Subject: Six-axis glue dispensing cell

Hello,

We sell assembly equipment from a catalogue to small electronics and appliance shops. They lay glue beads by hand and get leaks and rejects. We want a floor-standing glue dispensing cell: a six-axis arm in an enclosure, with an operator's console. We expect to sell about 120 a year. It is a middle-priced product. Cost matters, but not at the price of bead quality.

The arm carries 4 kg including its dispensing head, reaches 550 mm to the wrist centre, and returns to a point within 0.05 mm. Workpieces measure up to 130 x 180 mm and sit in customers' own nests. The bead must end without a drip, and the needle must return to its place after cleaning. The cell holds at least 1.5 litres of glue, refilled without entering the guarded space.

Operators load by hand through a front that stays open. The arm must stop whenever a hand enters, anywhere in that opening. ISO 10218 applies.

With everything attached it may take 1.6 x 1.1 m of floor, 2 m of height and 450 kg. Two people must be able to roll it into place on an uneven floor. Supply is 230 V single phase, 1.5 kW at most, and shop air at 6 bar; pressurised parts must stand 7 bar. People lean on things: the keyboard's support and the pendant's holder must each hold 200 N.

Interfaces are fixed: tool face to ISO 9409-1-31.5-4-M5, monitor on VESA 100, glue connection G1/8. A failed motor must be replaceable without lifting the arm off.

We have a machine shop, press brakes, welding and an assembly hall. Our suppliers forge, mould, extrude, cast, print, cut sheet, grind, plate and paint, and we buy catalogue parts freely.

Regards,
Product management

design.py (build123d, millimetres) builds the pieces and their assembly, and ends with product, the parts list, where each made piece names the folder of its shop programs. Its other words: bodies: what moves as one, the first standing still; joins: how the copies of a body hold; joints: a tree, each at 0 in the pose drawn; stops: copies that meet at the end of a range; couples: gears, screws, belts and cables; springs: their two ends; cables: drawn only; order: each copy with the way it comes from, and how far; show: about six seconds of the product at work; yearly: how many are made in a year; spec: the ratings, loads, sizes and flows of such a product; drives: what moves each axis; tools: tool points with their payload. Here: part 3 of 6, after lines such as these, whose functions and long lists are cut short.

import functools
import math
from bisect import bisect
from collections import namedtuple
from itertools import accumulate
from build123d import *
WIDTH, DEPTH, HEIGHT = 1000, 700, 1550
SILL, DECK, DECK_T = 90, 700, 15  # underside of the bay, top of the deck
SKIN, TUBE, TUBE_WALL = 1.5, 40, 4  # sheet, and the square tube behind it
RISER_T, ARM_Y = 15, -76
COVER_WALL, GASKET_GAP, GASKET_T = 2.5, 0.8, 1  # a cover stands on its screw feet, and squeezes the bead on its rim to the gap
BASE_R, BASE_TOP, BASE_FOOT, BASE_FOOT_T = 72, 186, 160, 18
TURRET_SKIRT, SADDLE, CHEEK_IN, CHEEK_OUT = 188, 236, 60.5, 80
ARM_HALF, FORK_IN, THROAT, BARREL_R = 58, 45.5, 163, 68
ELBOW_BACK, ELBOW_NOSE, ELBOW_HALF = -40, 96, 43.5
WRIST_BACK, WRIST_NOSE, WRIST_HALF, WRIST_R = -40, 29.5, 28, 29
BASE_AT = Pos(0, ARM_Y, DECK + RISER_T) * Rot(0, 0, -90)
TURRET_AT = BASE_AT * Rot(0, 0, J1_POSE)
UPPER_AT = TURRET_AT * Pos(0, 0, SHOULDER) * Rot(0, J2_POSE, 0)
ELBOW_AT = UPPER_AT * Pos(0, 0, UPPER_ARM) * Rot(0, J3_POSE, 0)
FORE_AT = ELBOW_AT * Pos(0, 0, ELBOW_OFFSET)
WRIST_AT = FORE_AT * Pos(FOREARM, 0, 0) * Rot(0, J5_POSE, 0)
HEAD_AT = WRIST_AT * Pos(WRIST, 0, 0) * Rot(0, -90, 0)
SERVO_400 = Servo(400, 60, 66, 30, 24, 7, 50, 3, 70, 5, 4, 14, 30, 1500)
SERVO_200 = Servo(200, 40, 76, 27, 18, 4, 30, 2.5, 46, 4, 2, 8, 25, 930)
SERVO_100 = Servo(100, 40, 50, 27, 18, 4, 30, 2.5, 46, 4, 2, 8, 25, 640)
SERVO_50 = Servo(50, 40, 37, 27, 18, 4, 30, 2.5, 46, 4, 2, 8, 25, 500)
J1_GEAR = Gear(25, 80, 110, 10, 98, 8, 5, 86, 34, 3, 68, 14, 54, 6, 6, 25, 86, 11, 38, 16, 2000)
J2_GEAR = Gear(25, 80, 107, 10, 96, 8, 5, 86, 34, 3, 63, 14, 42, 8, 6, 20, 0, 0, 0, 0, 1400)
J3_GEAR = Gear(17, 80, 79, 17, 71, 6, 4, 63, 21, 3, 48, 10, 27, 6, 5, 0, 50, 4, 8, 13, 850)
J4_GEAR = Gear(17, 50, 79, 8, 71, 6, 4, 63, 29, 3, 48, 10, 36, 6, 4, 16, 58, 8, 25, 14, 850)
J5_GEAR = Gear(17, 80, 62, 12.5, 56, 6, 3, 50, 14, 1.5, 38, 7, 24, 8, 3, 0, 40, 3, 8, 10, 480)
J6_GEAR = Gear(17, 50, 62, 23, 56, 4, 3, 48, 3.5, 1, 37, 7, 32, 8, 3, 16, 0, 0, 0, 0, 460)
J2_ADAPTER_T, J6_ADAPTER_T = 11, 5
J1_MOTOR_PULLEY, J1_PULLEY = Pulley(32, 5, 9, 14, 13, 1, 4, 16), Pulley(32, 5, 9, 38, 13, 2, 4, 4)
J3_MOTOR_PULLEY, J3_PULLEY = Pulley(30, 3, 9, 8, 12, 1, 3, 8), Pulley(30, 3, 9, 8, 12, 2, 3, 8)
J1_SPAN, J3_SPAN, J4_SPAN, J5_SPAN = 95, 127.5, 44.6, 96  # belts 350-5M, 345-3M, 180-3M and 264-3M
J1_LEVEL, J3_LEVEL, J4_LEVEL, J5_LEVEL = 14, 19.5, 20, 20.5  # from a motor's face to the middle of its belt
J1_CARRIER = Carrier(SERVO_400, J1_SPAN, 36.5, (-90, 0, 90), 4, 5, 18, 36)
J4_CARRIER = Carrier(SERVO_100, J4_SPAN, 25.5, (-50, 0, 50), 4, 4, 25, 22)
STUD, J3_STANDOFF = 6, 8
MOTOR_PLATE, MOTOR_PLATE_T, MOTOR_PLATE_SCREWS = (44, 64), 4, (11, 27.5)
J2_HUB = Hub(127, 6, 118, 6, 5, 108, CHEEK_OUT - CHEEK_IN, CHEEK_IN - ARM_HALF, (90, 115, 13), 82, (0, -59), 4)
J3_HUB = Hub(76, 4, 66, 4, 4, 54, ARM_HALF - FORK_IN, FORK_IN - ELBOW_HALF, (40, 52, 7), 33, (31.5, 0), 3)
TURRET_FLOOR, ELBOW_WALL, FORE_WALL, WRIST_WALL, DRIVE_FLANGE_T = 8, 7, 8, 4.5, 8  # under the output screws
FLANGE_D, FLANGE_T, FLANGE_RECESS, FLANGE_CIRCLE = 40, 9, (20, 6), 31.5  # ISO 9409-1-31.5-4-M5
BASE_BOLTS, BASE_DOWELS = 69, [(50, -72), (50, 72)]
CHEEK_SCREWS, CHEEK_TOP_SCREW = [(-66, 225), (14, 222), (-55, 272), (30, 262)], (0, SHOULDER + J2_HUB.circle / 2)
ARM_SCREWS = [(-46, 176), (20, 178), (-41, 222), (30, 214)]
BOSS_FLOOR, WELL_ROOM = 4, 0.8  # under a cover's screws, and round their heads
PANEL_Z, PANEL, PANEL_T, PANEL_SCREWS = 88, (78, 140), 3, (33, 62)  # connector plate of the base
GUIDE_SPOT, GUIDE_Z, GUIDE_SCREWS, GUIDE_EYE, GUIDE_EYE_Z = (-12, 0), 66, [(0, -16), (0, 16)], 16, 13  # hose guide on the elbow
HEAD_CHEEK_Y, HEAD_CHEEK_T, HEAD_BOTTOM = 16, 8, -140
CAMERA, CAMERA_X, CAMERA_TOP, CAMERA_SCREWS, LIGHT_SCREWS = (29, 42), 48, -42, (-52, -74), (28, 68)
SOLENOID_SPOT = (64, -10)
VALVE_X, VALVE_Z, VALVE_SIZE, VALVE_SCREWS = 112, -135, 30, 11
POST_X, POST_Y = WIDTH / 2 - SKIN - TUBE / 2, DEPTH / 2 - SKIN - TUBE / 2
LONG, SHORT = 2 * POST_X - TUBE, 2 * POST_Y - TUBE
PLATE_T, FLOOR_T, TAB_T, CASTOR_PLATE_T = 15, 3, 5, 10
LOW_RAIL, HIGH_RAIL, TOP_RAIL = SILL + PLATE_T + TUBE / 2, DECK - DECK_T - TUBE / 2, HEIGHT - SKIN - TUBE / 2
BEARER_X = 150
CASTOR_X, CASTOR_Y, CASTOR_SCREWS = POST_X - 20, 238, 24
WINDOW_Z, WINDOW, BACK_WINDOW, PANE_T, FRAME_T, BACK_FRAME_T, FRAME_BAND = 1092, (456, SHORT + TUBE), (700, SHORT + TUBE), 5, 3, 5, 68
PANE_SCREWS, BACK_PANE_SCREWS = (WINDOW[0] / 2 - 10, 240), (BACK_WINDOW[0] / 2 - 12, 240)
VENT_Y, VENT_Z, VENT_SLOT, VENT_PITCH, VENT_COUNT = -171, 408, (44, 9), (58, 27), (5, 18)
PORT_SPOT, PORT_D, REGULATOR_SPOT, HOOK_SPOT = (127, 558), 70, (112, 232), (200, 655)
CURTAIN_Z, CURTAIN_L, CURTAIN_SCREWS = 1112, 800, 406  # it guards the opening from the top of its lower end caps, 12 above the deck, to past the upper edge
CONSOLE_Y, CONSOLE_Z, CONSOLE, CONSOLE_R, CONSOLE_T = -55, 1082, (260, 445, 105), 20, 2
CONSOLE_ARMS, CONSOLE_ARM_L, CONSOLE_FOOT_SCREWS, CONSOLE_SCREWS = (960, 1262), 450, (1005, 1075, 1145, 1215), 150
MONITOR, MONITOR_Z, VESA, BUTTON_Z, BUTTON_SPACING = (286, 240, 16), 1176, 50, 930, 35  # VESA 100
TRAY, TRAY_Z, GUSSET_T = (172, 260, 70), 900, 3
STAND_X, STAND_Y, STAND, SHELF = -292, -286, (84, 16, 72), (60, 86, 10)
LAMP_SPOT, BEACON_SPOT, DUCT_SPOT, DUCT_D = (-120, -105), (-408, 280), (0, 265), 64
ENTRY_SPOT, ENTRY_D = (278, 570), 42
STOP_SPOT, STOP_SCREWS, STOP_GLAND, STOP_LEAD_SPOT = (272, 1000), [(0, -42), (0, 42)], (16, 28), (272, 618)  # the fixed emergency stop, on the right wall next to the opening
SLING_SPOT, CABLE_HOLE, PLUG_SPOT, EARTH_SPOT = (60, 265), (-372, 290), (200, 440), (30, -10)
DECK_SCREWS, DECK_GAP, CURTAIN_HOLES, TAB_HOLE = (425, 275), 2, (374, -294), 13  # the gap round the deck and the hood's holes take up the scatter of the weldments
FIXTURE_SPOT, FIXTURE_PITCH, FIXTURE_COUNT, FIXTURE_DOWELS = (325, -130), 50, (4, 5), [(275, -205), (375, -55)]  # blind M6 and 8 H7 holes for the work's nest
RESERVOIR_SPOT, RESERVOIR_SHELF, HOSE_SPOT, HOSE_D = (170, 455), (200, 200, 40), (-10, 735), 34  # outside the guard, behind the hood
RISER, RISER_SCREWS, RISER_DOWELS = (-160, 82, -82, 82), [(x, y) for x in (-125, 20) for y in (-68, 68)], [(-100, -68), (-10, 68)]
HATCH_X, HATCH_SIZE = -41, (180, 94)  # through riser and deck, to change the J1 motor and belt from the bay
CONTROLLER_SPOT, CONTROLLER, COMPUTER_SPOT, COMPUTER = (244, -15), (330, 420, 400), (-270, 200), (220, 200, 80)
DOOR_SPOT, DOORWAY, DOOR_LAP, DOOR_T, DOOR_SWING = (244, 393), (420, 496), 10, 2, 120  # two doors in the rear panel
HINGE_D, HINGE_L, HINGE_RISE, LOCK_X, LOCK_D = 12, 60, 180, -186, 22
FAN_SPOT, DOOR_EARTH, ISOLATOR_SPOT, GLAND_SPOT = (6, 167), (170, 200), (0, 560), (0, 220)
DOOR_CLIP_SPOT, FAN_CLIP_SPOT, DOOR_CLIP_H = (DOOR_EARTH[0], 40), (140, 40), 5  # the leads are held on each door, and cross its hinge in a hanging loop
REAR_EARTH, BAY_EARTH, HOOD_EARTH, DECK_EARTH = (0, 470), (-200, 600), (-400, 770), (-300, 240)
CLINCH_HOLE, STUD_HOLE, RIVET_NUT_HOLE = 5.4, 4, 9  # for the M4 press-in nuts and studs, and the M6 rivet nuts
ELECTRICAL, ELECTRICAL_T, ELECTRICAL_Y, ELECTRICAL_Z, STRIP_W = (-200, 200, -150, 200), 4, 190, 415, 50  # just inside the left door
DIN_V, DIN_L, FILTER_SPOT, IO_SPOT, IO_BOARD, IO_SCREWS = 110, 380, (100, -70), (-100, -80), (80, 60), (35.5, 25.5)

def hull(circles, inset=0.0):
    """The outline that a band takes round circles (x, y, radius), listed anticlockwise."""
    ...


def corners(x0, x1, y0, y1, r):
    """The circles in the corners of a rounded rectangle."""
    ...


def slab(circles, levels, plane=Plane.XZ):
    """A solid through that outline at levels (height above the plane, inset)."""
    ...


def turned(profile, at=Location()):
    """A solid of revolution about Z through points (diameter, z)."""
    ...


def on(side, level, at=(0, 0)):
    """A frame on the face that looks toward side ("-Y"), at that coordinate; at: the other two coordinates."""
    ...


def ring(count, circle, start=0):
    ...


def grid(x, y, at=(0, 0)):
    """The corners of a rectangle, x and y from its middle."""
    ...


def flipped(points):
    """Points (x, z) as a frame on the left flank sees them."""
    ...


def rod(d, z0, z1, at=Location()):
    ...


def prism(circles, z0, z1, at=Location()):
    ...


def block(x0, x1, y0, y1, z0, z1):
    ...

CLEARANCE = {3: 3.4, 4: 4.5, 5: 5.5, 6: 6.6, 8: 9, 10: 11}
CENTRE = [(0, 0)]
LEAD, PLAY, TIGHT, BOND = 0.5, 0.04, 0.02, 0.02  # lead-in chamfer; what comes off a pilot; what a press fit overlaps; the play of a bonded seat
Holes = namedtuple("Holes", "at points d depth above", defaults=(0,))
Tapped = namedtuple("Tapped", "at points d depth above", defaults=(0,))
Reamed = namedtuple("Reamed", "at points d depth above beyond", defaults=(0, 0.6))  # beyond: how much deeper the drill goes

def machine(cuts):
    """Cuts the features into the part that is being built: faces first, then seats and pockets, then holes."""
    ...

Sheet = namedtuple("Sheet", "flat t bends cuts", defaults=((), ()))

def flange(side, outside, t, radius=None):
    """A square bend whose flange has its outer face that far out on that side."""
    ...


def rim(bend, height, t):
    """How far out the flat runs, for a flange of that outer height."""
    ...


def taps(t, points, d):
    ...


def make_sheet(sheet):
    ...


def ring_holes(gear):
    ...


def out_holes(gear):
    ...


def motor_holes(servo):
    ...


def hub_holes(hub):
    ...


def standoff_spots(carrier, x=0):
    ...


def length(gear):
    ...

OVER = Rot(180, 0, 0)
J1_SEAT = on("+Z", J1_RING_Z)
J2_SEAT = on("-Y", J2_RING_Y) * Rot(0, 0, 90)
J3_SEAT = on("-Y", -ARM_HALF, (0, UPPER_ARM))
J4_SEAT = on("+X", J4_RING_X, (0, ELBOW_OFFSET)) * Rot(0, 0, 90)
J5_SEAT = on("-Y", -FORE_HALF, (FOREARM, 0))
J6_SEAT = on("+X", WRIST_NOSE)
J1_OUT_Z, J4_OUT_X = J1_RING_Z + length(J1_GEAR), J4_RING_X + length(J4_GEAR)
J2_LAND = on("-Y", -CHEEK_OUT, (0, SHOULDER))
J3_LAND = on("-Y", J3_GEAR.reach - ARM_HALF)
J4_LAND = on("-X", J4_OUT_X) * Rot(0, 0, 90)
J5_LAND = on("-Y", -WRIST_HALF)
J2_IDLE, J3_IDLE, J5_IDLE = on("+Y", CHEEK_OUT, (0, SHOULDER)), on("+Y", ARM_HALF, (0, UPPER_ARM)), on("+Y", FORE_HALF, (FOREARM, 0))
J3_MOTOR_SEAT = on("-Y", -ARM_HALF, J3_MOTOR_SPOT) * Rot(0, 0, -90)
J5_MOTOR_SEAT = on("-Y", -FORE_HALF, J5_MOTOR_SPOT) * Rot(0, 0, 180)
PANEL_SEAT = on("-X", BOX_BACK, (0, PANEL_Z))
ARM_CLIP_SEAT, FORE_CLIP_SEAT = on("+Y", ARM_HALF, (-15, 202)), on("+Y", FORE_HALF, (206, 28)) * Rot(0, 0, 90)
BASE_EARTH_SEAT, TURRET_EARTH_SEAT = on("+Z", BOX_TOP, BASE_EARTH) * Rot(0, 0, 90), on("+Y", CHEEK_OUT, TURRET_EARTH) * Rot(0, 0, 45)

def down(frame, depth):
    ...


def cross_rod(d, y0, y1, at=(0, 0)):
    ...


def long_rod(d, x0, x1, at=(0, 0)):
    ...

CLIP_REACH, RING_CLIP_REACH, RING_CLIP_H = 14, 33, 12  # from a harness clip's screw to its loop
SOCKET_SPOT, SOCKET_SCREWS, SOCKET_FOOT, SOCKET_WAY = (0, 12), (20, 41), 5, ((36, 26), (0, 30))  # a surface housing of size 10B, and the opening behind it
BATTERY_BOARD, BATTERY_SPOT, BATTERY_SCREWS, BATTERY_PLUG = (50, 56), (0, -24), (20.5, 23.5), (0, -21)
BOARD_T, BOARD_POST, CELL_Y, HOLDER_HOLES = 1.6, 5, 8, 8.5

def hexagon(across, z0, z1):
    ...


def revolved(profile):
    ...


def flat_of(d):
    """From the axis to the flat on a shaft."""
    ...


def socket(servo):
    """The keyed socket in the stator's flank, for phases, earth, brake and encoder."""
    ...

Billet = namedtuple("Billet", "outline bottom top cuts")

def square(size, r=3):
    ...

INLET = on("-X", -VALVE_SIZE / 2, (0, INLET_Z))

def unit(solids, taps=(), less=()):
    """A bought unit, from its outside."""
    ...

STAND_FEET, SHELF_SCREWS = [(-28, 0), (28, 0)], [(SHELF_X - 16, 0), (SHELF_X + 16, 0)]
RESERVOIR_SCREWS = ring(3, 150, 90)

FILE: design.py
def make_reservoir():
    return unit([turned([(0, 0), (170, 0), (170, 5), (124, 5), (124, 190), (140, 190), (140, 206), (0, 206)]), rod(14, 206, 230, Pos(30, 0)), rod(12, 206, 226, Pos(-30, 0)), rod(40, 0, 14, on("-Y", -25, (0, 232))), rod(8, 206, 216, Pos(0, -32))],
                less=[rod(CLEARANCE[6], 0, 5, Pos(p)) for p in RESERVOIR_SCREWS])


# ---------------------------------------------------------------- frame tubes, along Z from 0
Tube = namedtuple("Tube", "length cuts", defaults=((),))
TUBE_R, WALL_TAP = 1.5 * TUBE_WALL, TUBE_WALL + 2


def wall_taps(side, spots, d):
    """Tapped holes in one wall of a tube, at (across, along)."""
    return [Tapped(on(side, TUBE / 2 if side[0] == "+" else -TUBE / 2, spot), CENTRE, d, WALL_TAP) for spot in spots]


POST_L = HEIGHT - SKIN - DECK
MULLION_HOLES = [(10, SHORT / 2 + k * PANE_SCREWS[1]) for k in (-1, 1)]
LEG, SIDE_RAIL, LONG_RAIL, CONSOLE_ARM = Tube(DECK - DECK_T - SILL - PLATE_T), Tube(SHORT), Tube(LONG), Tube(CONSOLE_ARM_L)
REAR_RAIL = Tube(LONG)
FRONT_POST = Tube(POST_L, wall_taps("-Y", [(0, CURTAIN_Z + k * CURTAIN_SCREWS - DECK) for k in (-1, 1)], 4))
REAR_POST = Tube(POST_L, [Holes(on("-X", -TUBE / 2, (0, z - DECK)), CENTRE, RIVET_NUT_HOLE, WALL_TAP) for z in CONSOLE_FOOT_SCREWS])
MULLION = Tube(SHORT, wall_taps("-X", MULLION_HOLES, 4) + wall_taps("+X", MULLION_HOLES, 4))


@functools.cache
def tube_section():
    with BuildSketch() as outline:
        RectangleRounded(TUBE, TUBE, TUBE_R)
        RectangleRounded(TUBE - 2 * TUBE_WALL, TUBE - 2 * TUBE_WALL, TUBE_R - TUBE_WALL, mode=Mode.SUBTRACT)
    return outline.sketch


def make_tube(tube):
    with BuildPart() as part:
        extrude(tube_section(), amount=tube.length)
        machine(tube.cuts)
    return part.part


# ---------------------------------------------------------------- sheet and plate. A wall's flat has its outer face at Z = 0 and Y up
def wall(origin, across, inward):
    return Plane(origin, across, inward).location


LEFT_WALL, RIGHT_WALL = wall((-WIDTH / 2, 0, 0), (0, 1, 0), (1, 0, 0)), wall((WIDTH / 2, 0, 0), (0, -1, 0), (-1, 0, 0))
FRONT_WALL, BACK_WALL = wall((0, -DEPTH / 2, 0), (-1, 0, 0), (0, 1, 0)), wall((0, DEPTH / 2, 0), (1, 0, 0), (0, -1, 0))
SIDE_HALF, INNER_HALF = DEPTH / 2 - SKIN, POST_X - TUBE / 2 - SKIN


def oblong(x0, x1, y0, y1, r=0):
    return Face(hull(corners(x0, x1, y0, y1, r)) if r else Wire.make_polygon([(x0, y0), (x1, y0), (x1, y1), (x0, y1)]))


def centred(size, at=(0, 0), r=0):
    return oblong(at[0] - size[0] / 2, at[0] + size[0] / 2, at[1] - size[1] / 2, at[1] + size[1] / 2, r)


def discs(d, points):
    return [Face(Wire.make_circle(d / 2)).moved(Pos(p)) for p in points]


def slots(size, pitch, count, at):
    with BuildSketch() as field:
        with Locations(at), GridLocations(*pitch, *count):
            SlotOverall(*size)
    return field.sketch.faces()


def blank(outline, *openings):
    """A flat from faces that make up its outline, less its openings."""
    with BuildSketch() as flat:
        add(outline)
        if holes := [face for group in openings for face in group]:
            add(holes, mode=Mode.SUBTRACT)
    return flat.sketch


def foot_plate():
    return Sheet(blank(centred((TUBE, TUBE), r=TUBE_R)), PLATE_T, cuts=[taps(PLATE_T, CENTRE, 16)])


def castor_plate():
    return Sheet(blank(centred((80, 70), r=3)), CASTOR_PLATE_T, cuts=[taps(CASTOR_PLATE_T, grid(CASTOR_SCREWS, CASTOR_SCREWS), 6)])


DECK_PAD = (POST_X - TUBE / 2 - DECK_SCREWS[0]) * 2


def deck_pad():  # drilled and tapped from one jig after welding
    return Sheet(blank(centred((DECK_PAD, DECK_PAD), r=3)), PLATE_T, cuts=[taps(PLATE_T, CENTRE, 10)])


def hood_tab():
    return Sheet(blank(centred((TUBE, 32), r=1), discs(TAB_HOLE, CENTRE)), TAB_T)


def in_cell(frame, points):
    return [tuple((frame * Pos(p)).position)[:2] for p in points]


HOOD_TABS = grid(POST_X - TUBE, POST_Y)
HATCH_SPOT, HATCH_SCREWS = (0, ARM_Y - HATCH_X), (HATCH_SIZE[1] / 2 + 8, 40)
STAND_AT = Pos(STAND_X, STAND_Y, DECK)
COUNTERSINK, LEAD_HOLE_D, LEAD_HOLES = 22.4, 20, [CABLE_HOLE, CURTAIN_HOLES, (-CURTAIN_HOLES[0], CURTAIN_HOLES[1])]


def deck():
    holes = discs(DUCT_D, [DUCT_SPOT]), discs(LEAD_HOLE_D, LEAD_HOLES), [centred(HATCH_SIZE[::-1], HATCH_SPOT, 12)]
    top = Pos(0, 0, DECK_T)
    nest = [(FIXTURE_SPOT[0] + at.position.X, FIXTURE_SPOT[1] + at.position.Y) for at in GridLocations(FIXTURE_PITCH, FIXTURE_PITCH, *FIXTURE_COUNT)]
    return Sheet(blank(centred((WIDTH - 2 * (SKIN + DECK_GAP), DEPTH - 2 * (SKIN + DECK_GAP)), r=TUBE_R), *holes), DECK_T, cuts=[
        Holes(top, grid(*DECK_SCREWS), CLEARANCE[10], DECK_T + 1), Holes(top, in_cell(STAND_AT, STAND_FEET), CLEARANCE[6], DECK_T + 1),
        taps(DECK_T, HOOD_TABS + in_cell(BASE_AT, RISER_SCREWS), 8), Reamed(top, in_cell(BASE_AT, RISER_DOWELS), 6 - TIGHT, 9, beyond=0), Tapped(top, nest, 6, 10), Reamed(top, FIXTURE_DOWELS, 8, 10, beyond=0),
        Tapped(OVER, flipped([DECK_EARTH, *grid(*HATCH_SCREWS, HATCH_SPOT)]), 4, 8)])


def make_deck():
    with BuildPart() as part:
        add(make_sheet(deck()))
        add([turned([(0, 0), (COUNTERSINK, 0), (0, -COUNTERSINK / 2)], Pos(*p, DECK_T)) for p in grid(*DECK_SCREWS)], mode=Mode.SUBTRACT)
    return part.part


def hatch_cover():  # it guards the J1 belt from below
    return Sheet(blank(centred((HATCH_SIZE[1] + 32, HATCH_SIZE[0] + 16), r=8), discs(CLEARANCE[4], grid(*HATCH_SCREWS))), SKIN)


CONTROLLER_FEET, COMPUTER_FEET = (140, 170), (90, 80)


def floor():
    legs = [centred((TUBE + 6, TUBE + 6), p, 3) for p in grid(POST_X, POST_Y)]
    return Sheet(blank(oblong(-POST_X - 14, POST_X + 14, TUBE / 2 + 4 - POST_Y, POST_Y + 14), legs[1::2], discs(CLEARANCE[6], grid(*CONTROLLER_FEET, CONTROLLER_SPOT)), discs(CLEARANCE[4], grid(*COMPUTER_FEET, COMPUTER_SPOT))), FLOOR_T)


def front_panel():
    return Sheet(blank(oblong(-WIDTH / 2, WIDTH / 2, SILL, DECK)), SKIN)


REGULATOR_SCREWS = [(REGULATOR_SPOT[0] + y, REGULATOR_SPOT[1] + 40) for y in (-18, 18)]


def side_panel(left):
    rows = VENT_COUNT[1] - (0 if left else 2)
    vents = slots(VENT_SLOT, VENT_PITCH, (VENT_COUNT[0], rows), (VENT_Y if left else -VENT_Y, VENT_Z - (VENT_COUNT[1] - rows) * VENT_PITCH[1] / 2))
    holes = [discs(PORT_D, [PORT_SPOT]), discs(ENTRY_D, [ENTRY_SPOT]), discs(CLEARANCE[4], REGULATOR_SCREWS)] if left else [discs(STUD_HOLE, [BAY_EARTH]), discs(SMALL_LEAD_D, [STOP_LEAD_SPOT])]
    return Sheet(blank(oblong(-SIDE_HALF, SIDE_HALF, SILL, DECK), vents, *holes), SKIN)


FAN_SCREWS, ISOLATOR_SCREWS = grid(52.5, 52.5), [(0, -24), (0, 24)]
DOOR, HINGE_LIFT = (DOORWAY[0] + 2 * DOOR_LAP, DOORWAY[1] + 2 * DOOR_LAP), HINGE_D / 2 + DOOR_T


def rear_panel():
    """Welded on like the other panels. The web between its doorways carries the mains entry"""
    doorways = [centred(DOORWAY, (k * DOOR_SPOT[0], DOOR_SPOT[1]), 6) for k in (-1, 1)]
    return Sheet(blank(oblong(-WIDTH / 2, WIDTH / 2, SILL, DECK), doorways, discs(CLEARANCE[4], in_cell(Pos(ISOLATOR_SPOT), ISOLATOR_SCREWS)), discs(STUD_HOLE, [REAR_EARTH]),
                       discs(22.5, [ISOLATOR_SPOT]), discs(20.5, [GLAND_SPOT])), SKIN)


def door(left):
    """The right one carries the fan"""
    hand = -1 if left else 1
    fan = [] if left else [discs(CLEARANCE[4], in_cell(Pos(FAN_SPOT), FAN_SCREWS)), slots((42, 6), (47, 10), (2, 10), FAN_SPOT)]
    return Sheet(blank(centred(DOOR, r=4), discs(LOCK_D + 0.5, [(hand * LOCK_X, 0)]), discs(STUD_HOLE, [(hand * DOOR_EARTH[0], DOOR_EARTH[1])]), *fan), DOOR_T)


def reservoir_shelf():
    """Seen from below, about the tank's middle, with the wall at +Y"""
    wide, deep, leg = RESERVOIR_SHELF
    bend = flange("+Y", RESERVOIR_SPOT[1] - DEPTH / 2, TAB_T, 1.5 * TAB_T)
    outline = oblong(-wide / 2, wide / 2, RESERVOIR_SPOT[1] - DEPTH / 2 - deep, rim(bend, leg, TAB_T), 8)
    return Sheet(blank(outline), TAB_T, [bend], [Tapped(OVER, RESERVOIR_SCREWS, 6, TAB_T + 2)])


def window(size):
    return [centred(size, (0, WINDOW_Z))]


def hood_side(left):
    """Its front edge folds round the post."""
    bend, hand = flange("-X" if left else "+X", DEPTH / 2, SKIN), -1 if left else 1
    edge = rim(bend, TUBE + 2 * SKIN, SKIN)
    curtain = [(hand * (edge - TUBE / 2 - SKIN), CURTAIN_Z + k * CURTAIN_SCREWS) for k in (-1, 1)]
    fixings = discs(14, [(POST_Y, z) for z in CONSOLE_FOOT_SCREWS]) if left else discs(CLINCH_HOLE, in_cell(Pos(STOP_SPOT), STOP_SCREWS))
    return Sheet(blank(oblong(*sorted((hand * edge, -hand * SIDE_HALF)), DECK + 1, HEIGHT - SKIN), window(WINDOW), discs(5, curtain), fixings), SKIN, [bend])


def liner():
    notches = [centred((TUBE + 8, 4 * TAB_T + 4), (y, DECK), 2) for y in (-POST_Y, POST_Y)]
    return Sheet(blank(oblong(-SIDE_HALF, SIDE_HALF, DECK + 1, HEIGHT - SKIN - TUBE), window(WINDOW), notches), SKIN)


def hood_back():
    return Sheet(blank(oblong(-WIDTH / 2, WIDTH / 2, DECK + 1, HEIGHT - SKIN), window((BACK_WINDOW[0] - 50, BACK_WINDOW[1] - 50)), discs(CLEARANCE[4], grid(*BACK_PANE_SCREWS, (0, WINDOW_Z))), discs(STUD_HOLE, [HOOD_EARTH]), discs(HOSE_D, [HOSE_SPOT])), SKIN)


CEILING_Z = HEIGHT - 2 * SKIN - TUBE
SLING_AT = Pos(*SLING_SPOT, CEILING_Z) * Rot(0, 0, 90) * OVER
BEACON_SCREWS, LAMP_SCREWS, PILOT = ring(3, 60, 270), [(-36, 0), (36, 0)], 2.3


def roof():
    """Seen from below, with the front at +Y."""
    bend, beacon = flange("+Y", DEPTH / 2, SKIN), Pos(BEACON_SPOT[0], -BEACON_SPOT[1]) * OVER
    outline = [oblong(-WIDTH / 2, WIDTH / 2, -DEPTH / 2, bend.start - 1), oblong(0.5 - INNER_HALF, INNER_HALF - 0.5, 0, rim(bend, TUBE + 2 * SKIN, SKIN))]
    return Sheet(blank(outline, discs(LEAD_HOLE_D, in_cell(beacon, CENTRE)), discs(CLINCH_HOLE, in_cell(beacon, BEACON_SCREWS))), SKIN, [bend])


def ceiling():
    return Sheet(blank(centred((2 * INNER_HALF, 2 * SIDE_HALF)), discs(LEAD_HOLE_D, [LAMP_SPOT, BEACON_SPOT]), discs(PILOT, in_cell(Pos(LAMP_SPOT), LAMP_SCREWS) + in_cell(SLING_AT, GUIDE_SCREWS))), SKIN)


def pane(size, screws):
    x, y = size[0] / 2 - 1, size[1] / 2 - 1
    return Billet(corners(-x, x, -y, y, 2), 0, PANE_T, [Holes(on("+Z", PANE_T), grid(*screws), 5.5, PANE_T)])


def window_frame(size, screws, tapped):
    opening = [centred((size[0] - 2 * FRAME_BAND, size[1] - 2 * FRAME_BAND), r=35)]
    flat = blank(centred((size[0] - 2, size[1] - 2), r=2), opening, [] if tapped else discs(5, grid(*screws)))
    return Sheet(flat, BACK_FRAME_T, cuts=[taps(BACK_FRAME_T, grid(*screws), 4)]) if tapped else Sheet(flat, FRAME_T)


CONSOLE_BACK_X = -WIDTH / 2 - TAB_T - TUBE
CONSOLE_BACK_AT = wall((CONSOLE_BACK_X, CONSOLE_Y, CONSOLE_Z), (0, -1, 0), (-1, 0, 0))
CONSOLE_FRONT_AT = wall((CONSOLE_BACK_X - CONSOLE[2], CONSOLE_Y, CONSOLE_Z), (0, 1, 0), (1, 0, 0))
TRAY_AT = wall((CONSOLE_BACK_X - CONSOLE[2] - TRAY[0] / 2, CONSOLE_Y, TRAY_Z), (1, 0, 0), (0, 0, -1))
CONSOLE_EXIT, CONSOLE_EXIT_D, CONSOLE_LIP = (-90, -170), 34, 24

CONSOLE_LEAD, TRAY_LEAD, SMALL_LEAD_D = (90, TRAY_Z + 12 - CONSOLE_Z), (66, -60), 14
LIP_HOLES = [on(side, k * (CONSOLE[0] / 2 - SKIN), (y, CONSOLE_LIP - 10)) for side, k in (("-X", -1), ("+X", 1)) for y in (-CONSOLE_SCREWS, CONSOLE_SCREWS)]
KEYBOARD_SCREWS, USB_Y, USB_SCREWS = [(0, -80), (0, 80)], 86, [(-17, 0), (17, 0)]


def console_foot():
    return Sheet(blank(oblong(POST_Y - TUBE / 2 - 10, POST_Y + TUBE / 2, CONSOLE_ARMS[0] - 30, CONSOLE_ARMS[1] + 30, 3), discs(CLEARANCE[6], [(POST_Y, z) for z in CONSOLE_FOOT_SCREWS])), TAB_T)


def console_back():
    w, h, t = CONSOLE[0] / 2 - SKIN, CONSOLE[1] / 2, CONSOLE_T
    lips, ends = [flange(side, w, t) for side in ("-X", "+X")], [flange(side, h, t, CONSOLE_R - t) for side in ("-Y", "+Y")]
    reach, lip = rim(ends[0], CONSOLE[2] - SKIN - 0.5, t), rim(lips[0], CONSOLE_LIP, t)
    outline = [oblong(1 - lips[0].start, lips[0].start - 1, -reach, reach), oblong(-lip, lip, 30 - h, h - 30, 3)]
    return Sheet(blank(outline, discs(CONSOLE_EXIT_D, [CONSOLE_EXIT])), t, lips + ends, [Holes(at, CENTRE, CLINCH_HOLE, t + 1) for at in LIP_HOLES])


def console_front():
    bends = [flange(side, CONSOLE[0] / 2, SKIN) for side in ("-X", "+X")]
    edge = rim(bends[0], CONSOLE[2], SKIN)
    vesa, buttons = grid(VESA, VESA, (0, MONITOR_Z - CONSOLE_Z)), [(y, BUTTON_Z - CONSOLE_Z) for y in (-BUTTON_SPACING, BUTTON_SPACING)]
    return Sheet(blank(centred((2 * edge, CONSOLE[1]), r=CONSOLE_R), discs(CLEARANCE[4], vesa), discs(22.5, [*buttons, (0, MONITOR_Z - CONSOLE_Z)]), discs(SMALL_LEAD_D, [CONSOLE_LEAD]),
                       discs(5, grid(edge - CONSOLE_LIP + 10, CONSOLE_SCREWS))), SKIN, bends)


def monitor_plate():
    bends = [flange(side, 47, SKIN) for side in ("-Y", "+Y")]
    return Sheet(blank(centred((MONITOR[0], 2 * rim(bends[0], MONITOR[2], SKIN))), [centred((10, 66), (y, 0), 4) for y in (-128, -100, 128)]), SKIN, bends)


def tray():
    """Seen from below; the operator stands at -X."""
    bends = [flange(side, TRAY["XY".index(side[1])] / 2, SKIN) for side in ("-X", "+X", "-Y", "+Y")]
    x, y = rim(bends[0], TRAY[2], SKIN), rim(bends[2], TRAY[2], SKIN)
    outline = [centred((2 * x, 2 * bends[2].start - 1)), centred((2 * bends[0].start - 1, 2 * y))]
    usb = (TRAY[2] - 44 - x, USB_Y)
    return Sheet(blank(outline, discs(CLEARANCE[4], KEYBOARD_SCREWS), discs(22.5, [usb]), discs(SMALL_LEAD_D, [TRAY_LEAD]), discs(CLEARANCE[3], [(usb[0], usb[1] + y) for y, _ in USB_SCREWS])), SKIN, bends)


def tray_gusset():
    """Inside the tray, from its top to its rear flange, beside the console's folded edges"""
    back, r = TRAY[0] / 2 - SKIN, 3
    return Sheet(blank(Face(hull([(back - r, TRAY[2] - r, r), (-60, SKIN + 12, r), (-60, SKIN + r, r), (back - r, SKIN + r, r)]))), GUSSET_T)


def mouse_shelf():
    return Sheet(blank(centred((TRAY[0] - 12, 50), r=8)), SKIN)


HOOK_L, HOOK_W, HOOK_T, HOOK_LIP = 130, 28, 5, 30


def pendant_hook():
    """From the wall outward along -X; one end folds up as the hook, the other as its root."""
    bends = [flange(side, HOOK_L / 2, HOOK_T, 1.5 * HOOK_T) for side in ("-X", "+X")]
    return Sheet(blank(oblong(-rim(bends[0], HOOK_LIP, HOOK_T), rim(bends[1], 36, HOOK_T), -HOOK_W / 2, HOOK_W / 2, 5)), HOOK_T, bends)


ELECTRICAL_AT = wall((-DOOR_SPOT[0], ELECTRICAL_Y, ELECTRICAL_Z), (-1, 0, 0), (0, 1, 0))
FLOOR_Z, STRIP_TOP = LOW_RAIL + TUBE / 2, DECK - DECK_T - 5
STRIP_X = [x - DOOR_SPOT[0] for x in (BEARER_X - (TUBE + STRIP_W) / 2, POST_X - (TUBE + STRIP_W) / 2)]
STRIP_TAPS, DIN_SCREWS, FILTER_SCREWS = (-135, 186), [(-100, DIN_V), (100, DIN_V)], [(-55, 0), (55, 0)]
ELECTRICAL_SCREWS = [(x, y) for x in STRIP_X for y in STRIP_TAPS]


def mounting_strip():  # it stands on the floor, against an upper rail
    return Sheet(blank(oblong(-STRIP_W / 2, STRIP_W / 2, FLOOR_Z + FLOOR_T - ELECTRICAL_Z, STRIP_TOP - ELECTRICAL_Z, 1)), TAB_T, cuts=[taps(TAB_T, [(0, y) for y in STRIP_TAPS], 5)])


def electrical_plate():
    t = ELECTRICAL_T
    return Sheet(blank(oblong(*ELECTRICAL, 4), discs(CLEARANCE[5], ELECTRICAL_SCREWS)), t,
                 cuts=[taps(t, DIN_SCREWS + in_cell(Pos(FILTER_SPOT), FILTER_SCREWS), 4), taps(t, grid(*IO_SCREWS, IO_SPOT), 3), taps(t, [EARTH_SPOT], 4)])


# ---------------------------------------------------------------- bought units of the cabinet
FOOT_STEM = 125


def make_foot():
    return unit([turned([(0, 7), (85, 7), (85, 12), (70, 20), (30, 26), (16, 26), (16, FOOT_STEM), (0, FOOT_STEM)]), hexagon(22, 26, 36)])


def make_foot_pad():
    return revolved([(0, 0), (76, 0), (82, 7), (0, 7)])


def make_castor():
    """From its plate's top; the wheel trails toward -X, and the feet keep it off the floor."""
    # Swivel and wheel are drawn as one
    axle = (-16, -53)
    fork = [slab([(0, -16, 6), (-18, -16, 6), (*axle, 10)], [(y, 0), (y + 3, 0)]) for y in (-17, 14)]
    return unit([prism(square(64, 5), -3, 0), rod(40, -16, -3), *fork, cross_rod(10, -17, 17, axle), turned([(0, -13), (56, -13), (63, -9), (63, 9), (56, 13), (0, 13)], on("+Y", 0, axle))],
                less=[rod(CLEARANCE[6], -3, 0, Pos(p)) for p in grid(CASTOR_SCREWS, CASTOR_SCREWS)])


def make_grommet(hole, wall_t, opening):
    """Its outer lip lies above Z = 0."""
    return revolved([(opening, 4), (hole + 10, 4), (hole + 14, 0), (hole, 0), (hole, -wall_t), (hole + 3, -wall_t), (hole - 1, -wall_t - 3), (opening, -wall_t - 3)])


def make_lead_seal(hole, wall_t, ways):
    return unit([make_grommet(hole, wall_t, 0)], less=[rod(d, -wall_t - 3, 4, Pos(x, y)) for x, y, d in ways])


def make_hinge_leaf(moving):
    """Half of a weld-on hinge about Z, the panel's face below it along Y; the moving half lies on the door at -X, with its pin in the fixed one."""
    r, half, pin = HINGE_D / 2, HINGE_L / 2, 6
    if moving:
        return unit([rod(HINGE_D, 0, half), block(-r - 14, 0, DOOR_T - HINGE_LIFT, DOOR_T - HINGE_LIFT + 4, 0, half), rod(pin - 0.1, -half + 5, 0)])
    return unit([rod(HINGE_D, -half, 0), block(-3, r + 10, -HINGE_LIFT, 4 - HINGE_LIFT, -half, 0)], less=[rod(pin, -half + 4, 0)])


# A quarter-turn lock: the door's outer face is at z = 0, and the cranked tongue lies behind the web at +X.
# A wave washer between housing and tongue draws the insert onto its shoulder, so that it stays where the key leaves it
LOCK_L, LOCK_BODY_L, LOCK_SQUARE, TONGUE_T, LOCK_SPRING = 10, 9.2, 8, 3, (13, 24, 0.5)
LOCK_TAPS = [Tapped(on("-Z", -LOCK_L - TONGUE_T + 0.5), CENTRE, 5, 8)]


def make_lock():
    return revolved([(14, 5), (26, 5), (28, 0), (LOCK_D, 0), (LOCK_D, -LOCK_BODY_L), (12, -LOCK_BODY_L), (12, -2), (14, -2)])


def make_lock_insert():
    half = LOCK_SQUARE / 2 - 0.05
    return unit([turned([(0, 0), (13.9, 0), (13.9, -2), (11.9, -2), (11.9, -LOCK_L), (0, -LOCK_L)]), block(-half, half, -half, half, -LOCK_L - TONGUE_T + 0.5, 4.5)], LOCK_TAPS)


def make_lock_tongue():
    half, back = LOCK_SQUARE / 2, -LOCK_L - TONGUE_T
    return unit([prism(corners(-9, 40, -9, 9, 4), back, -LOCK_L), prism(corners(28, 40, -9, 9, 4), back, -DOOR_T - SKIN)], less=[block(-half, half, -half, half, back, 0)])


def make_door_clip():
    """Stuck on the face Z = 0; the lead runs along Y"""
    return unit([prism(corners(-9, 9, -9, 9, 2), 0, 2), cross_rod(7.5, -4, 4, (0, DOOR_CLIP_H))], less=[cross_rod(4.5, -5, 5, (0, DOOR_CLIP_H))])


def make_stop_box():
    return unit([prism(corners(-26, 26, -34, 34, 5), 0, 45), prism(corners(-10, 10, -48, 48, 4), 0, 3), cross_rod(14, -48, -30, STOP_GLAND)], less=[rod(CLEARANCE[4], 0, 3, Pos(p)) for p in STOP_SCREWS])


def make_mushroom():
    return revolved([(0, 45), (22, 45), (22, 54), (38, 56), (38, 62), (28, 66), (0, 67)])


def make_tube_cap():
    # The ribs that bite in the tube are left off
    return unit([prism(square(TUBE, TUBE_R), 0, 3), prism(square(TUBE - 2 * TUBE_WALL, TUBE_R - TUBE_WALL), -12, 0)], less=[prism(square(TUBE - 2 * TUBE_WALL - 4, 1), -12, 0)])


def make_curtain_bar():
    return unit([prism(corners(-14, 14, -28, 0, 4), -CURTAIN_L / 2, CURTAIN_L / 2)])


def make_curtain_end():
    """The end cap, from the bar's end up; its screw goes through it from the front."""
    middle = CURTAIN_SCREWS - CURTAIN_L / 2
    return unit([prism(corners(-14, 14, -28, 0, 4), 0, 2 * middle)], less=[cross_rod(CLEARANCE[4], -29, 1, (0, middle))])


def make_beacon():
    return unit([turned([(8, 0), (70, 0), (70, 3), (24, 3), (20, 20), (18, 20), (18, 75), (38, 95), (38, 125), (0, 125), (0, 60), (8, 60)])], less=[rod(CLEARANCE[4], 0, 3, Pos(p)) for p in BEACON_SCREWS])


def make_beacon_lens():
    tiers = [point for z in (125, 165, 205) for point in ((36, z), (38, z + 2), (38, z + 38))]
    return revolved([(0, 125), *tiers, (30, 250), (0, 252)])


def make_lamp():
    return unit([turned([(0, 0), (84, 0), (84, 3), (62, 3), (56, 9), (0, 11)])], less=[rod(3.2, 0, 3, Pos(p)) for p in LAMP_SCREWS])


MONITOR_TAPS, KEYBOARD_TAPS = [Tapped(OVER, grid(VESA, VESA), 4, 9)], [Tapped(OVER, KEYBOARD_SCREWS, 4, 9)]


def make_monitor():
    w, h, t = MONITOR
    return unit([prism(corners(-w / 2, w / 2, -h / 2, h / 2, 5), 0, t)], MONITOR_TAPS, [block(12 - w / 2, w / 2 - 12, 16 - h / 2, h / 2 - 12, t - 1.5, t)])


def make_keyboard():
    # Keys of one size on a grid
    keys = [block(x - 8, x + 8, y - 8, y + 8, 12, 16) for x in range(-38, 39, 19) for y in range(-95, 96, 19)]
    return unit([prism(corners(-54, 54, -110, 110, 6), 0, 12), *keys], KEYBOARD_TAPS)


def make_usb_socket():
    return unit([prism(corners(-21, 21, -19, 19, 3), 0, 3), rod(22, -20, 0)], less=[block(-6, 6, -2.5, 2.5, -6, 3), *(rod(3.2, 0, 3, Pos(p)) for p in USB_SCREWS)])


def make_button():
    return revolved([(0, 16), (22, 16), (23, 12), (30, 12), (30, 0), (22, 0), (22, -14), (19, -14), (19, -40), (0, -40)])


def make_gland():
    return unit([hexagon(24, 0, 6), turned([(0, -10), (20, -10), (20, 1), (22, 1), (22, 18), (15, 26), (0, 26)])], less=[rod(11, -10, 26)])


# The pendant hangs by its strap. Its side outline (x, z) is measured from the hook.
PENDANT_HALF, PENDANT_SLAB = 62, [(-148, -32, 12), (-58, -138, 12), (0, -96, 12), (-96, -38, 12)]
PENDANT_GRIP = [(0, -12, 11), (-82, -52, 14), (-40, -140, 14), (50, -156, 14), (46, -70, 16)]


def make_pendant():
    levels = lambda half: [(-half, 5), (3 - half, 1), (7 - half, 0), (half - 7, 0), (half - 3, 1), (half, 5)]
    strap = block(-40, -22, -24, 24, -38, 10)
    return unit([slab(PENDANT_SLAB, levels(PENDANT_HALF)), slab(PENDANT_GRIP, levels(PENDANT_HALF - 14)), strap], less=[block(-70, 90, -15, 15, -HOOK_LIP, HOOK_T)])


def make_enabling_switch():
    return unit([slab([(-8, -82, 9), (-26, -96, 9), (14, -142, 9), (32, -128, 9)], [(PENDANT_HALF - 14, 0), (PENDANT_HALF + 2, 0), (PENDANT_HALF + 4, 2)])], less=[slab(PENDANT_SLAB, [(0, 0), (PENDANT_HALF, 0)])])


def make_stop_button():
    return revolved([(0, 0), (14, 0), (14, 6), (24, 6), (24, 12), (18, 16), (0, 17)])


REGULATOR_TAPS = [Tapped(OVER, [(-18, -40), (18, -40)], 4, 9)]


def make_regulator():
    """On its wall bracket, which lies on Z = 0; Y is up. The shop's air comes in by the nipple at +X, and leaves by the tee at -X."""
    upright = lambda d, y0, y1: cross_rod(d, y0, y1, (0, 26))
    ports = [long_rod(13, 20, 30, (9, 26)), long_rod(10, 30, 44, (9, 26)), long_rod(14, -38, -20, (9, 26)), cross_rod(9, 9, 24, (-30, 26))]
    return unit([*ports, block(-26, 26, -62, 50, 0, 3), block(-26, 26, 30, 50, 0, 12), block(-20, 20, -10, 28, 0, 46), upright(32, 28, 58), upright(34, -52, -10), upright(10, -64, -52), rod(30, 46, 56, Pos(0, 9))], REGULATOR_TAPS)


CONTROLLER_TAPS, COMPUTER_TAPS = [Tapped(OVER, grid(*CONTROLLER_FEET), 6, 12)], [Tapped(OVER, grid(*COMPUTER_FEET), 4, 10)]
FAN_TAPS, ISOLATOR_TAPS = [Tapped(OVER, FAN_SCREWS, 4, 10)], [Tapped(OVER, ISOLATOR_SCREWS, 4, 10)]


def make_case(size, feet):
    # Controller or computer
    w, d, h = size
    louvres = [block(x, x + w / 24, d / 2 - 3, d / 2, h * 0.2, h * 0.8) for x in (w * k / 12 for k in range(1, 5))]
    return unit([prism(corners(-w / 2, w / 2, -d / 2, d / 2, 4), 0, h)], feet, louvres)


def make_fan():
    blades = [block(-3, 3, -57, 57, 6, 32).moved(Rot(0, 0, a)) for a in (0, 60, 120)]
    return unit([prism(square(120, 6), 0, 38).cut(rod(112, 0, 38)).solid(), rod(44, 4, 34), *blades], FAN_TAPS)


def make_isolator():
    return unit([prism(square(64, 4), 0, 60), rod(22, -14, 0), block(-4, 4, -10, 10, -30, -14)], ISOLATOR_TAPS)


def make_din_rail():
    # Top-hat rail 35 x 7.5 to EN 60715
    x = DIN_L / 2
    return unit([block(-x, x, -13.5, 13.5, 0, 7.5), block(-x, x, -17.5, 17.5, 6.5, 7.5)], less=[block(-x, x, -12.5, 12.5, 1, 7.5), *(rod(CLEARANCE[4], 0, 1, Pos(at, 0)) for at, _ in DIN_SCREWS)])


# On the rail: place, width, height, depth
DIN_UNITS = {"Breaker": (150, 36, 85, 70), "Terminal block": (97, 66, 60, 48), "Contactor": (40, 45, 78, 85), "Safety relay": (-66, 45, 99, 114), "Power supply": (-120, 40, 125, 113)}
SECOND_CONTACTOR = -10


def make_din_unit(name):
    _, w, h, d = DIN_UNITS[name]
    return unit([block(-w / 2, w / 2, -h / 2, h / 2, 4.5, d * 0.7), block(-w / 2, w / 2, -22, 22, 10, d)], less=[block(-w, w, -17.5, 17.5, 6.5, 7.5), block(-w, w, -17, 17, 0, 7)])


def make_earth_lug():
    return unit([prism([(0, 0, 4.5), (0, 10, 2.5)], 0, LUG_T), cross_rod(5, 7, 17, (0, 2.5))], less=[rod(4.3, 0, LUG_T)])


def make_plug():
    # It lies on the floor, its pins toward +X
    return unit([turned([(0, 0), (16, 0), (24, 20), (44, 45), (52, 80), (52, 86), (43, 86), (43, 120), (0, 120)], on("+X", 0, (0, 26)))], less=[long_rod(38, 92, 120, (0, 26))])


def make_filter():
    return unit([block(-45, 45, -28, 28, 0, 40), block(-62, 62, -12, 12, 0, 1.5)], less=[rod(CLEARANCE[4], 0, 2, Pos(p)) for p in FILTER_SCREWS])


# ---------------------------------------------------------------- where each unit stands in the cell
def up(frame, height):
    return frame * Pos(0, 0, height)


def spread(frame, points, height=0):
    return [frame * Pos(x, y, height) for x, y in points]


def on_shaft(frame, pulley):
    return frame * on("+X", flat_of(pulley.bore) + pulley.screw_l)


def toward(frame, other):
    """The frame, turned about its Z until its X points at the other."""
    x, y, _ = (frame.inverse() * other).position
    return frame * Rot(0, 0, math.degrees(math.atan2(y, x)))


J1_UNIT = up(BASE_AT * J1_SEAT, length(J1_GEAR))
J1_OUTPUT = up(TURRET_AT, J1_OUT_Z)
J2_UNIT = up(UPPER_AT * J2_SEAT, J2_ADAPTER_T + length(J2_GEAR))
J2_OUTPUT = TURRET_AT * J2_LAND
J3_UNIT = up(UPPER_AT * J3_SEAT * OVER, J3_GEAR.reach)
J3_OUTPUT = ELBOW_AT * J3_LAND * OVER
J4_UNIT = up(ELBOW_AT * J4_SEAT, length(J4_GEAR))
J4_OUTPUT = FORE_AT * J4_LAND * OVER
J5_UNIT = up(FORE_AT * J5_SEAT * OVER, J5_GEAR.reach)
J5_OUTPUT = WRIST_AT * J5_LAND * OVER
J6_UNIT = up(WRIST_AT * J6_SEAT, J6_ADAPTER_T + length(J6_GEAR))
J6_OUTPUT = up(HEAD_AT, FLANGE_T) * OVER


def carried(unit_at, gear, carrier):
    return unit_at * Pos(-carrier.span, 0, -length(gear) - gear.cap_t - carrier.standoff - carrier.t)


J1_MOTOR, J4_MOTOR = carried(J1_UNIT, J1_GEAR, J1_CARRIER), carried(J4_UNIT, J4_GEAR, J4_CARRIER)
J2_MOTOR, J6_MOTOR = UPPER_AT * J2_SEAT, WRIST_AT * J6_SEAT
J3_MOTOR, J5_MOTOR = up(UPPER_AT * J3_MOTOR_SEAT, J3_STANDOFF), FORE_AT * J5_MOTOR_SEAT
J1_WHEELS = up(J1_MOTOR, J1_LEVEL), J1_MOTOR * Pos(J1_SPAN, 0, J1_LEVEL)
J3_WHEELS = up(J3_MOTOR, J3_LEVEL), up(UPPER_AT * J3_SEAT, J3_STANDOFF + J3_LEVEL)
J4_WHEELS = up(J4_MOTOR, J4_LEVEL), J4_MOTOR * Pos(J4_SPAN, 0, J4_LEVEL)
J5_WHEELS = up(J5_MOTOR, J5_LEVEL), up(FORE_AT * J5_SEAT, J5_LEVEL)
J3_POSTS = spread(UPPER_AT * J3_MOTOR_SEAT, grid(*MOTOR_PLATE_SCREWS))
LARGE_PLUGS = [at * socket(SERVO_400).at for at in (J1_MOTOR, J2_MOTOR)]
SMALL_PLUGS = [at * socket(servo).at for at, servo in ((J3_MOTOR, SERVO_200), (J4_MOTOR, SERVO_100), (J5_MOTOR, SERVO_50), (J6_MOTOR, SERVO_50))]
J1_POSTS = spread(up(J1_MOTOR, J1_CARRIER.t + J1_CARRIER.standoff) * OVER, standoff_spots(J1_CARRIER, J1_SPAN))
J4_POSTS = spread(up(J4_MOTOR, J4_CARRIER.t + J4_CARRIER.standoff) * OVER, standoff_spots(J4_CARRIER, J4_SPAN))
J2_HUB_AT, J3_HUB_AT, J5_HUB_AT = TURRET_AT * J2_IDLE, UPPER_AT * J3_IDLE, FORE_AT * J5_IDLE
RING_CLIP_AT = J1_MOTOR * Pos(J1_SPAN - RING_CLIP_REACH, 0) * OVER
PANEL_AT = BASE_AT * PANEL_SEAT * Rot(0, 0, 180)
BATTERY_AT = PANEL_AT * Pos(BATTERY_SPOT) * OVER
VALVE_AT = HEAD_AT * Pos(VALVE_X, HEAD_CHEEK_Y - VALVE_SIZE / 2, VALVE_Z)
CAMERA_AT = HEAD_AT * Pos(CAMERA_X, HEAD_CHEEK_Y - CAMERA[0] / 2, CAMERA_TOP)
LIGHT_AT = HEAD_AT * Pos(CAMERA_X, HEAD_CHEEK_Y - CAMERA[0] / 2, HEAD_BOTTOM)
ELBOW_CAP_AT, WRIST_CAP_AT = (link * Pos(back, 0) * Rot(0, 0, 180) for link, back in ((ELBOW_AT, ELBOW_BACK), (WRIST_AT, WRIST_BACK)))
GLUE_FITTING_AT = VALVE_AT * INLET * Rot(0, 0, 180)
SOLENOID_AT = HEAD_AT * Pos(SOLENOID_SPOT)


def gaskets(link, half):
    return [link * Pos(0, y) for y in (-half - GASKET_GAP, half + GASKET_GAP - GASKET_T)]


def bearing_at(hub_at, hub):
    return down(hub_at, hub.pilot_l + hub.gap + hub.bearing[2])


def along_x(y, z):
    return Pos(-LONG / 2, y, z) * Rot(0, 90, 0)


def along_y(x, z):
    return Pos(x, -SHORT / 2, z) * Rot(-90, 0, 0)


LEGS, CASTORS = grid(POST_X, POST_Y), grid(CASTOR_X, CASTOR_Y)
CASTORS_AT = [Pos(*p, SILL + PLATE_T - CASTOR_PLATE_T) for p in CASTORS]
SILL_RAIL, LINTEL = WINDOW_Z - WINDOW[1] / 2, WINDOW_Z + WINDOW[1] / 2
BAY_SIDE_RAILS = [along_y(x, z) for z in (LOW_RAIL, HIGH_RAIL) for x in (-POST_X, POST_X, -BEARER_X, BEARER_X)]
HOOD_SIDE_RAILS = [along_y(x, z) for z in (SILL_RAIL, LINTEL, TOP_RAIL) for x in (-POST_X, POST_X)]
MULLIONS = [Pos(x, y, SILL_RAIL + TUBE / 2) * Rot(0, 0, 180 * (y > 0)) for x, y in grid(POST_X, WINDOW[0] / 2)]
WALLS = LEFT_WALL, RIGHT_WALL
PANES = [side * Pos(0, WINDOW_Z, SKIN) * OVER for side in WALLS]
FRAMES = [side * Pos(0, WINDOW_Z, SKIN + TUBE) for side in WALLS]
BACK_PANE_AT, BACK_FRAME_AT = BACK_WALL * Pos(0, WINDOW_Z) * OVER, BACK_WALL * Pos(0, WINDOW_Z, SKIN)
CURTAINS = [Pos(x, -DEPTH / 2, CURTAIN_Z) for x in (-POST_X, POST_X)]
CURTAIN_ENDS = [bar * Rot(0, a, 0) * Pos(0, 0, CURTAIN_L / 2) for bar in CURTAINS for a in (0, 180)]
BEACON_AT, LAMP_AT = Pos(*BEACON_SPOT, HEIGHT), Pos(*LAMP_SPOT, CEILING_Z) * OVER
OUTWARD = Rot(0, 180, 0)  # from a wall's frame, to one on its outer face
MONITOR_AT = CONSOLE_FRONT_AT * Pos(0, MONITOR_Z - CONSOLE_Z) * OUTWARD
BUTTONS = [CONSOLE_FRONT_AT * Pos(y, BUTTON_Z - CONSOLE_Z) * OUTWARD for y in (-BUTTON_SPACING, BUTTON_SPACING)]
KEYBOARD_AT, USB_AT = TRAY_AT * OVER, TRAY_AT * on("-X", -TRAY[0] / 2, (USB_Y, 44))
HOOK_AT, PENDANT_AT = Pos(-WIDTH / 2 - HOOK_L / 2, *HOOK_SPOT), Pos(-WIDTH / 2 - 70, *HOOK_SPOT)
REGULATOR_AT, PORT_AT = LEFT_WALL * Pos(REGULATOR_SPOT) * OUTWARD, LEFT_WALL * Pos(PORT_SPOT) * OUTWARD
CONTROLLER_AT, COMPUTER_AT = Pos(*CONTROLLER_SPOT, FLOOR_Z + FLOOR_T), Pos(*COMPUTER_SPOT, FLOOR_Z + FLOOR_T)
DOORS = [BACK_WALL * Pos(k * DOOR_SPOT[0], DOOR_SPOT[1], -DOOR_T) for k in (-1, 1)]
HINGES = [Pos(k * (DOOR_SPOT[0] + (DOOR[0] + HINGE_D) / 2), DEPTH / 2 + HINGE_LIFT, DOOR_SPOT[1] + z) * Rot(0, 180 * (k < 0), 0) for k in (-1, 1) for z in (-HINGE_RISE, HINGE_RISE)]
LOCKS = [DOORS[0] * Pos(-LOCK_X, 0) * OVER, DOORS[1] * Pos(LOCK_X, 0) * OUTWARD]
FAN_AT, ISOLATOR_AT, GLAND_AT = DOORS[1] * Pos(*FAN_SPOT, DOOR_T), BACK_WALL * Pos(*ISOLATOR_SPOT, SKIN), BACK_WALL * Pos(GLAND_SPOT) * OUTWARD
DOOR_CLIPS = [DOORS[0] * Pos(-DOOR_CLIP_SPOT[0], DOOR_CLIP_SPOT[1], DOOR_T), *spread(DOORS[1], [DOOR_CLIP_SPOT, FAN_CLIP_SPOT], DOOR_T)]
STOP_AT = RIGHT_WALL * Pos(STOP_SPOT) * OUTWARD
GUSSETS = [TRAY_AT * on("-Y", y) for y in (GUSSET_T + 3.5 - TRAY[1] / 2, TRAY[1] / 2 - 3.5)]
GEAR_AT = up(ELECTRICAL_AT, ELECTRICAL_T)
DIN_AT, FILTER_AT, IO_AT = GEAR_AT * Pos(0, DIN_V), GEAR_AT * Pos(FILTER_SPOT), GEAR_AT * Pos(IO_SPOT)
RESERVOIR_AT = Pos(*RESERVOIR_SPOT, DECK)
HATCH_COVER_AT = Pos(*HATCH_SPOT, DECK - DECK_T) * OVER
IO_POST, WASHER_T, LUG_T, SEAL_WASHER_T, HOOD_WASHER = 10, 0.5, 1, 1, (8.4, 23, 4)
# Each on bare metal: screws in the electrical plate, under the deck, on base and turret; studs in rear panel, bay, hood and doors.
EARTH_SCREWS, TURRET_EARTH_AT = [GEAR_AT * Pos(EARTH_SPOT), Pos(*DECK_EARTH, DECK - DECK_T) * OVER, BASE_AT * BASE_EARTH_SEAT], TURRET_AT * TURRET_EARTH_SEAT
EARTH_STUDS = [wall_at * Pos(*spot, SKIN) * Rot(0, 0, turn) for wall_at, spot, turn in ((BACK_WALL, REAR_EARTH, 0), (RIGHT_WALL, BAY_EARTH, -90), (BACK_WALL, HOOD_EARTH, 180))]
EARTH_STUDS += [at * Pos(k * DOOR_EARTH[0], DOOR_EARTH[1], DOOR_T) * Rot(0, 0, 180) for at, k in zip(DOORS, (-1, 1))]
EARTHS = [*EARTH_STUDS, *EARTH_SCREWS, TURRET_EARTH_AT]
ARM_ROOTS = [Pos(CONSOLE_BACK_X + TUBE / 2, POST_Y + 10, z) * Rot(90, 0, 0) for z in CONSOLE_ARMS]
CONSOLE_FIXINGS = [at * OVER for at in spread(LEFT_WALL, [(POST_Y, z) for z in CONSOLE_FOOT_SCREWS], SKIN)]
CLINCH_NUTS = [down(at, SKIN) * OVER for at in spread(BEACON_AT, BEACON_SCREWS)] + [down(CONSOLE_BACK_AT * at, CONSOLE_T) * OVER for at in LIP_HOLES] + [down(at, SKIN) * OVER for at in spread(STOP_AT, STOP_SCREWS)]

# Every screw: standard, thread, length, the body that it moves with, and its places. The cap screws of arm and head are of class 12.9, set with medium thread locker.
Screws = namedtuple("Screws", "standard d long body places")
CAP, BUTTON, SUNK, GRUB, TAPPING = "ISO4762", "ISO7380", "ISO10642", "ISO4026", "TAPPING"


def both_flanks(link, half, points, height):
    return spread(link * on("-Y", -half), points, height) + spread(link * on("+Y", half), flipped(points), height)


def motor_screws(motor_at, servo):
    return [at * OVER for at in spread(motor_at, motor_holes(servo), -servo.ear)]


SCREWS = {
    "Riser screw": Screws(CAP, 8, 20, "cell", spread(BASE_AT, RISER_SCREWS, -8.5)),
    "Base screw": Screws(CAP, 8, 30, "cell", spread(BASE_AT, grid(BASE_BOLTS, BASE_BOLTS), BASE_FOOT_T)),
    "Connector plate screw": Screws(BUTTON, 4, 10, "cell", spread(PANEL_AT, grid(*PANEL_SCREWS), PANEL_T)),
    "Socket screw": Screws(CAP, 4, 10, "cell", spread(PANEL_AT, grid(*SOCKET_SCREWS, SOCKET_SPOT), PANEL_T + SOCKET_FOOT)),
    "Battery board screw": Screws(BUTTON, 3, 5, "cell", spread(BATTERY_AT, grid(*BATTERY_SCREWS), BOARD_POST + BOARD_T)),
    "J1 ring screw": Screws(CAP, 5, 20, "cell", spread(J1_UNIT, ring_holes(J1_GEAR), -J1_GEAR.reach)),
    "J1 motor screw": Screws(CAP, 5, 12, "cell", motor_screws(J1_MOTOR, SERVO_400)),
    "J1 carrier screw": Screws(CAP, 4, 12, "cell", [up(at, J1_CARRIER.standoff + J1_CARRIER.t) for at in J1_POSTS]),
    "Base clip screw": Screws(CAP, 3, 16, "cell", [up(RING_CLIP_AT, RING_CLIP_H)]),
    "J1 motor grub": Screws(GRUB, 4, J1_MOTOR_PULLEY.screw_l, "J1 rotor", [on_shaft(J1_WHEELS[0], J1_MOTOR_PULLEY)]),
    "J1 input grub": Screws(GRUB, 4, J1_PULLEY.screw_l, "J1 input", [on_shaft(J1_WHEELS[1], J1_PULLEY)]),
    "J1 output screw": Screws(CAP, 6, 20, "turret", spread(J1_OUTPUT, out_holes(J1_GEAR), TURRET_FLOOR)),
    "Turret earth screw": Screws(BUTTON, 4, 8, "turret", [up(TURRET_EARTH_AT, WASHER_T + LUG_T)]),
    "J2 motor screw": Screws(CAP, 5, 12, "upper arm", motor_screws(J2_MOTOR, SERVO_400)),
    "J2 ring screw": Screws(CAP, 5, 30, "upper arm", spread(J2_UNIT, ring_holes(J2_GEAR), -J2_GEAR.reach)),
    "J2 shaft screw": Screws(CAP, 5, 10, "J2 rotor", [up(J2_MOTOR, SERVO_400.shaft_l + 2)]),
    "J2 output screw": Screws(CAP, 6, 20, "turret", spread(J2_OUTPUT, out_holes(J2_GEAR), DRIVE_FLANGE_T)),
    "J2 flange screw": Screws(CAP, 5, 16, "turret", spread(J2_OUTPUT, hub_holes(J2_HUB), J2_HUB.flange_t)),
    "J2 hub screw": Screws(CAP, 5, 16, "turret", spread(J2_HUB_AT, hub_holes(J2_HUB), J2_HUB.flange_t)),
    "Cheek cover screw": Screws(CAP, 4, 12, "turret", both_flanks(TURRET_AT, CHEEK_OUT, CHEEK_SCREWS, BOSS_FLOOR)),
    "Cheek top screw": Screws(CAP, 4, 10, "turret", both_flanks(TURRET_AT, CHEEK_OUT, [CHEEK_TOP_SCREW], BOSS_FLOOR + J2_HUB.flange_t)),
    "J3 ring screw": Screws(CAP, 4, 25, "upper arm", spread(UPPER_AT * J3_SEAT, ring_holes(J3_GEAR), J3_GEAR.ring_t)),

    "J3 output screw": Screws(CAP, 5, 16, "elbow", spread(J3_OUTPUT, out_holes(J3_GEAR), ELBOW_WALL)),
    "J3 hub screw": Screws(CAP, 4, 12, "upper arm", spread(J3_HUB_AT, hub_holes(J3_HUB), J3_HUB.flange_t)),
    "J3 motor screw": Screws(CAP, 4, 8, "upper arm", motor_screws(J3_MOTOR, SERVO_200)),
    "J3 plate screw": Screws(CAP, 3, 10, "upper arm", spread(J3_MOTOR, grid(*MOTOR_PLATE_SCREWS), MOTOR_PLATE_T)),
    "J3 motor grub": Screws(GRUB, 3, J3_MOTOR_PULLEY.screw_l, "J3 rotor", [on_shaft(J3_WHEELS[0], J3_MOTOR_PULLEY)]),
    "J3 input grub": Screws(GRUB, 3, J3_PULLEY.screw_l, "J3 input", [on_shaft(J3_WHEELS[1], J3_PULLEY)]),
    "Arm clip screw": Screws(CAP, 3, 6, "upper arm", [up(UPPER_AT * ARM_CLIP_SEAT, 1.5)]),
    "Arm cover screw": Screws(CAP, 4, 10, "upper arm", both_flanks(UPPER_AT, ARM_HALF, ARM_SCREWS, BOSS_FLOOR)),
    "J4 ring screw": Screws(CAP, 4, 16, "elbow", spread(J4_UNIT, ring_holes(J4_GEAR), -J4_GEAR.reach)),
    "J4 motor screw": Screws(CAP, 4, 8, "elbow", motor_screws(J4_MOTOR, SERVO_100)),
    "J4 carrier screw": Screws(CAP, 4, 10, "elbow", [up(at, J4_CARRIER.standoff + J4_CARRIER.t) for at in J4_POSTS]),
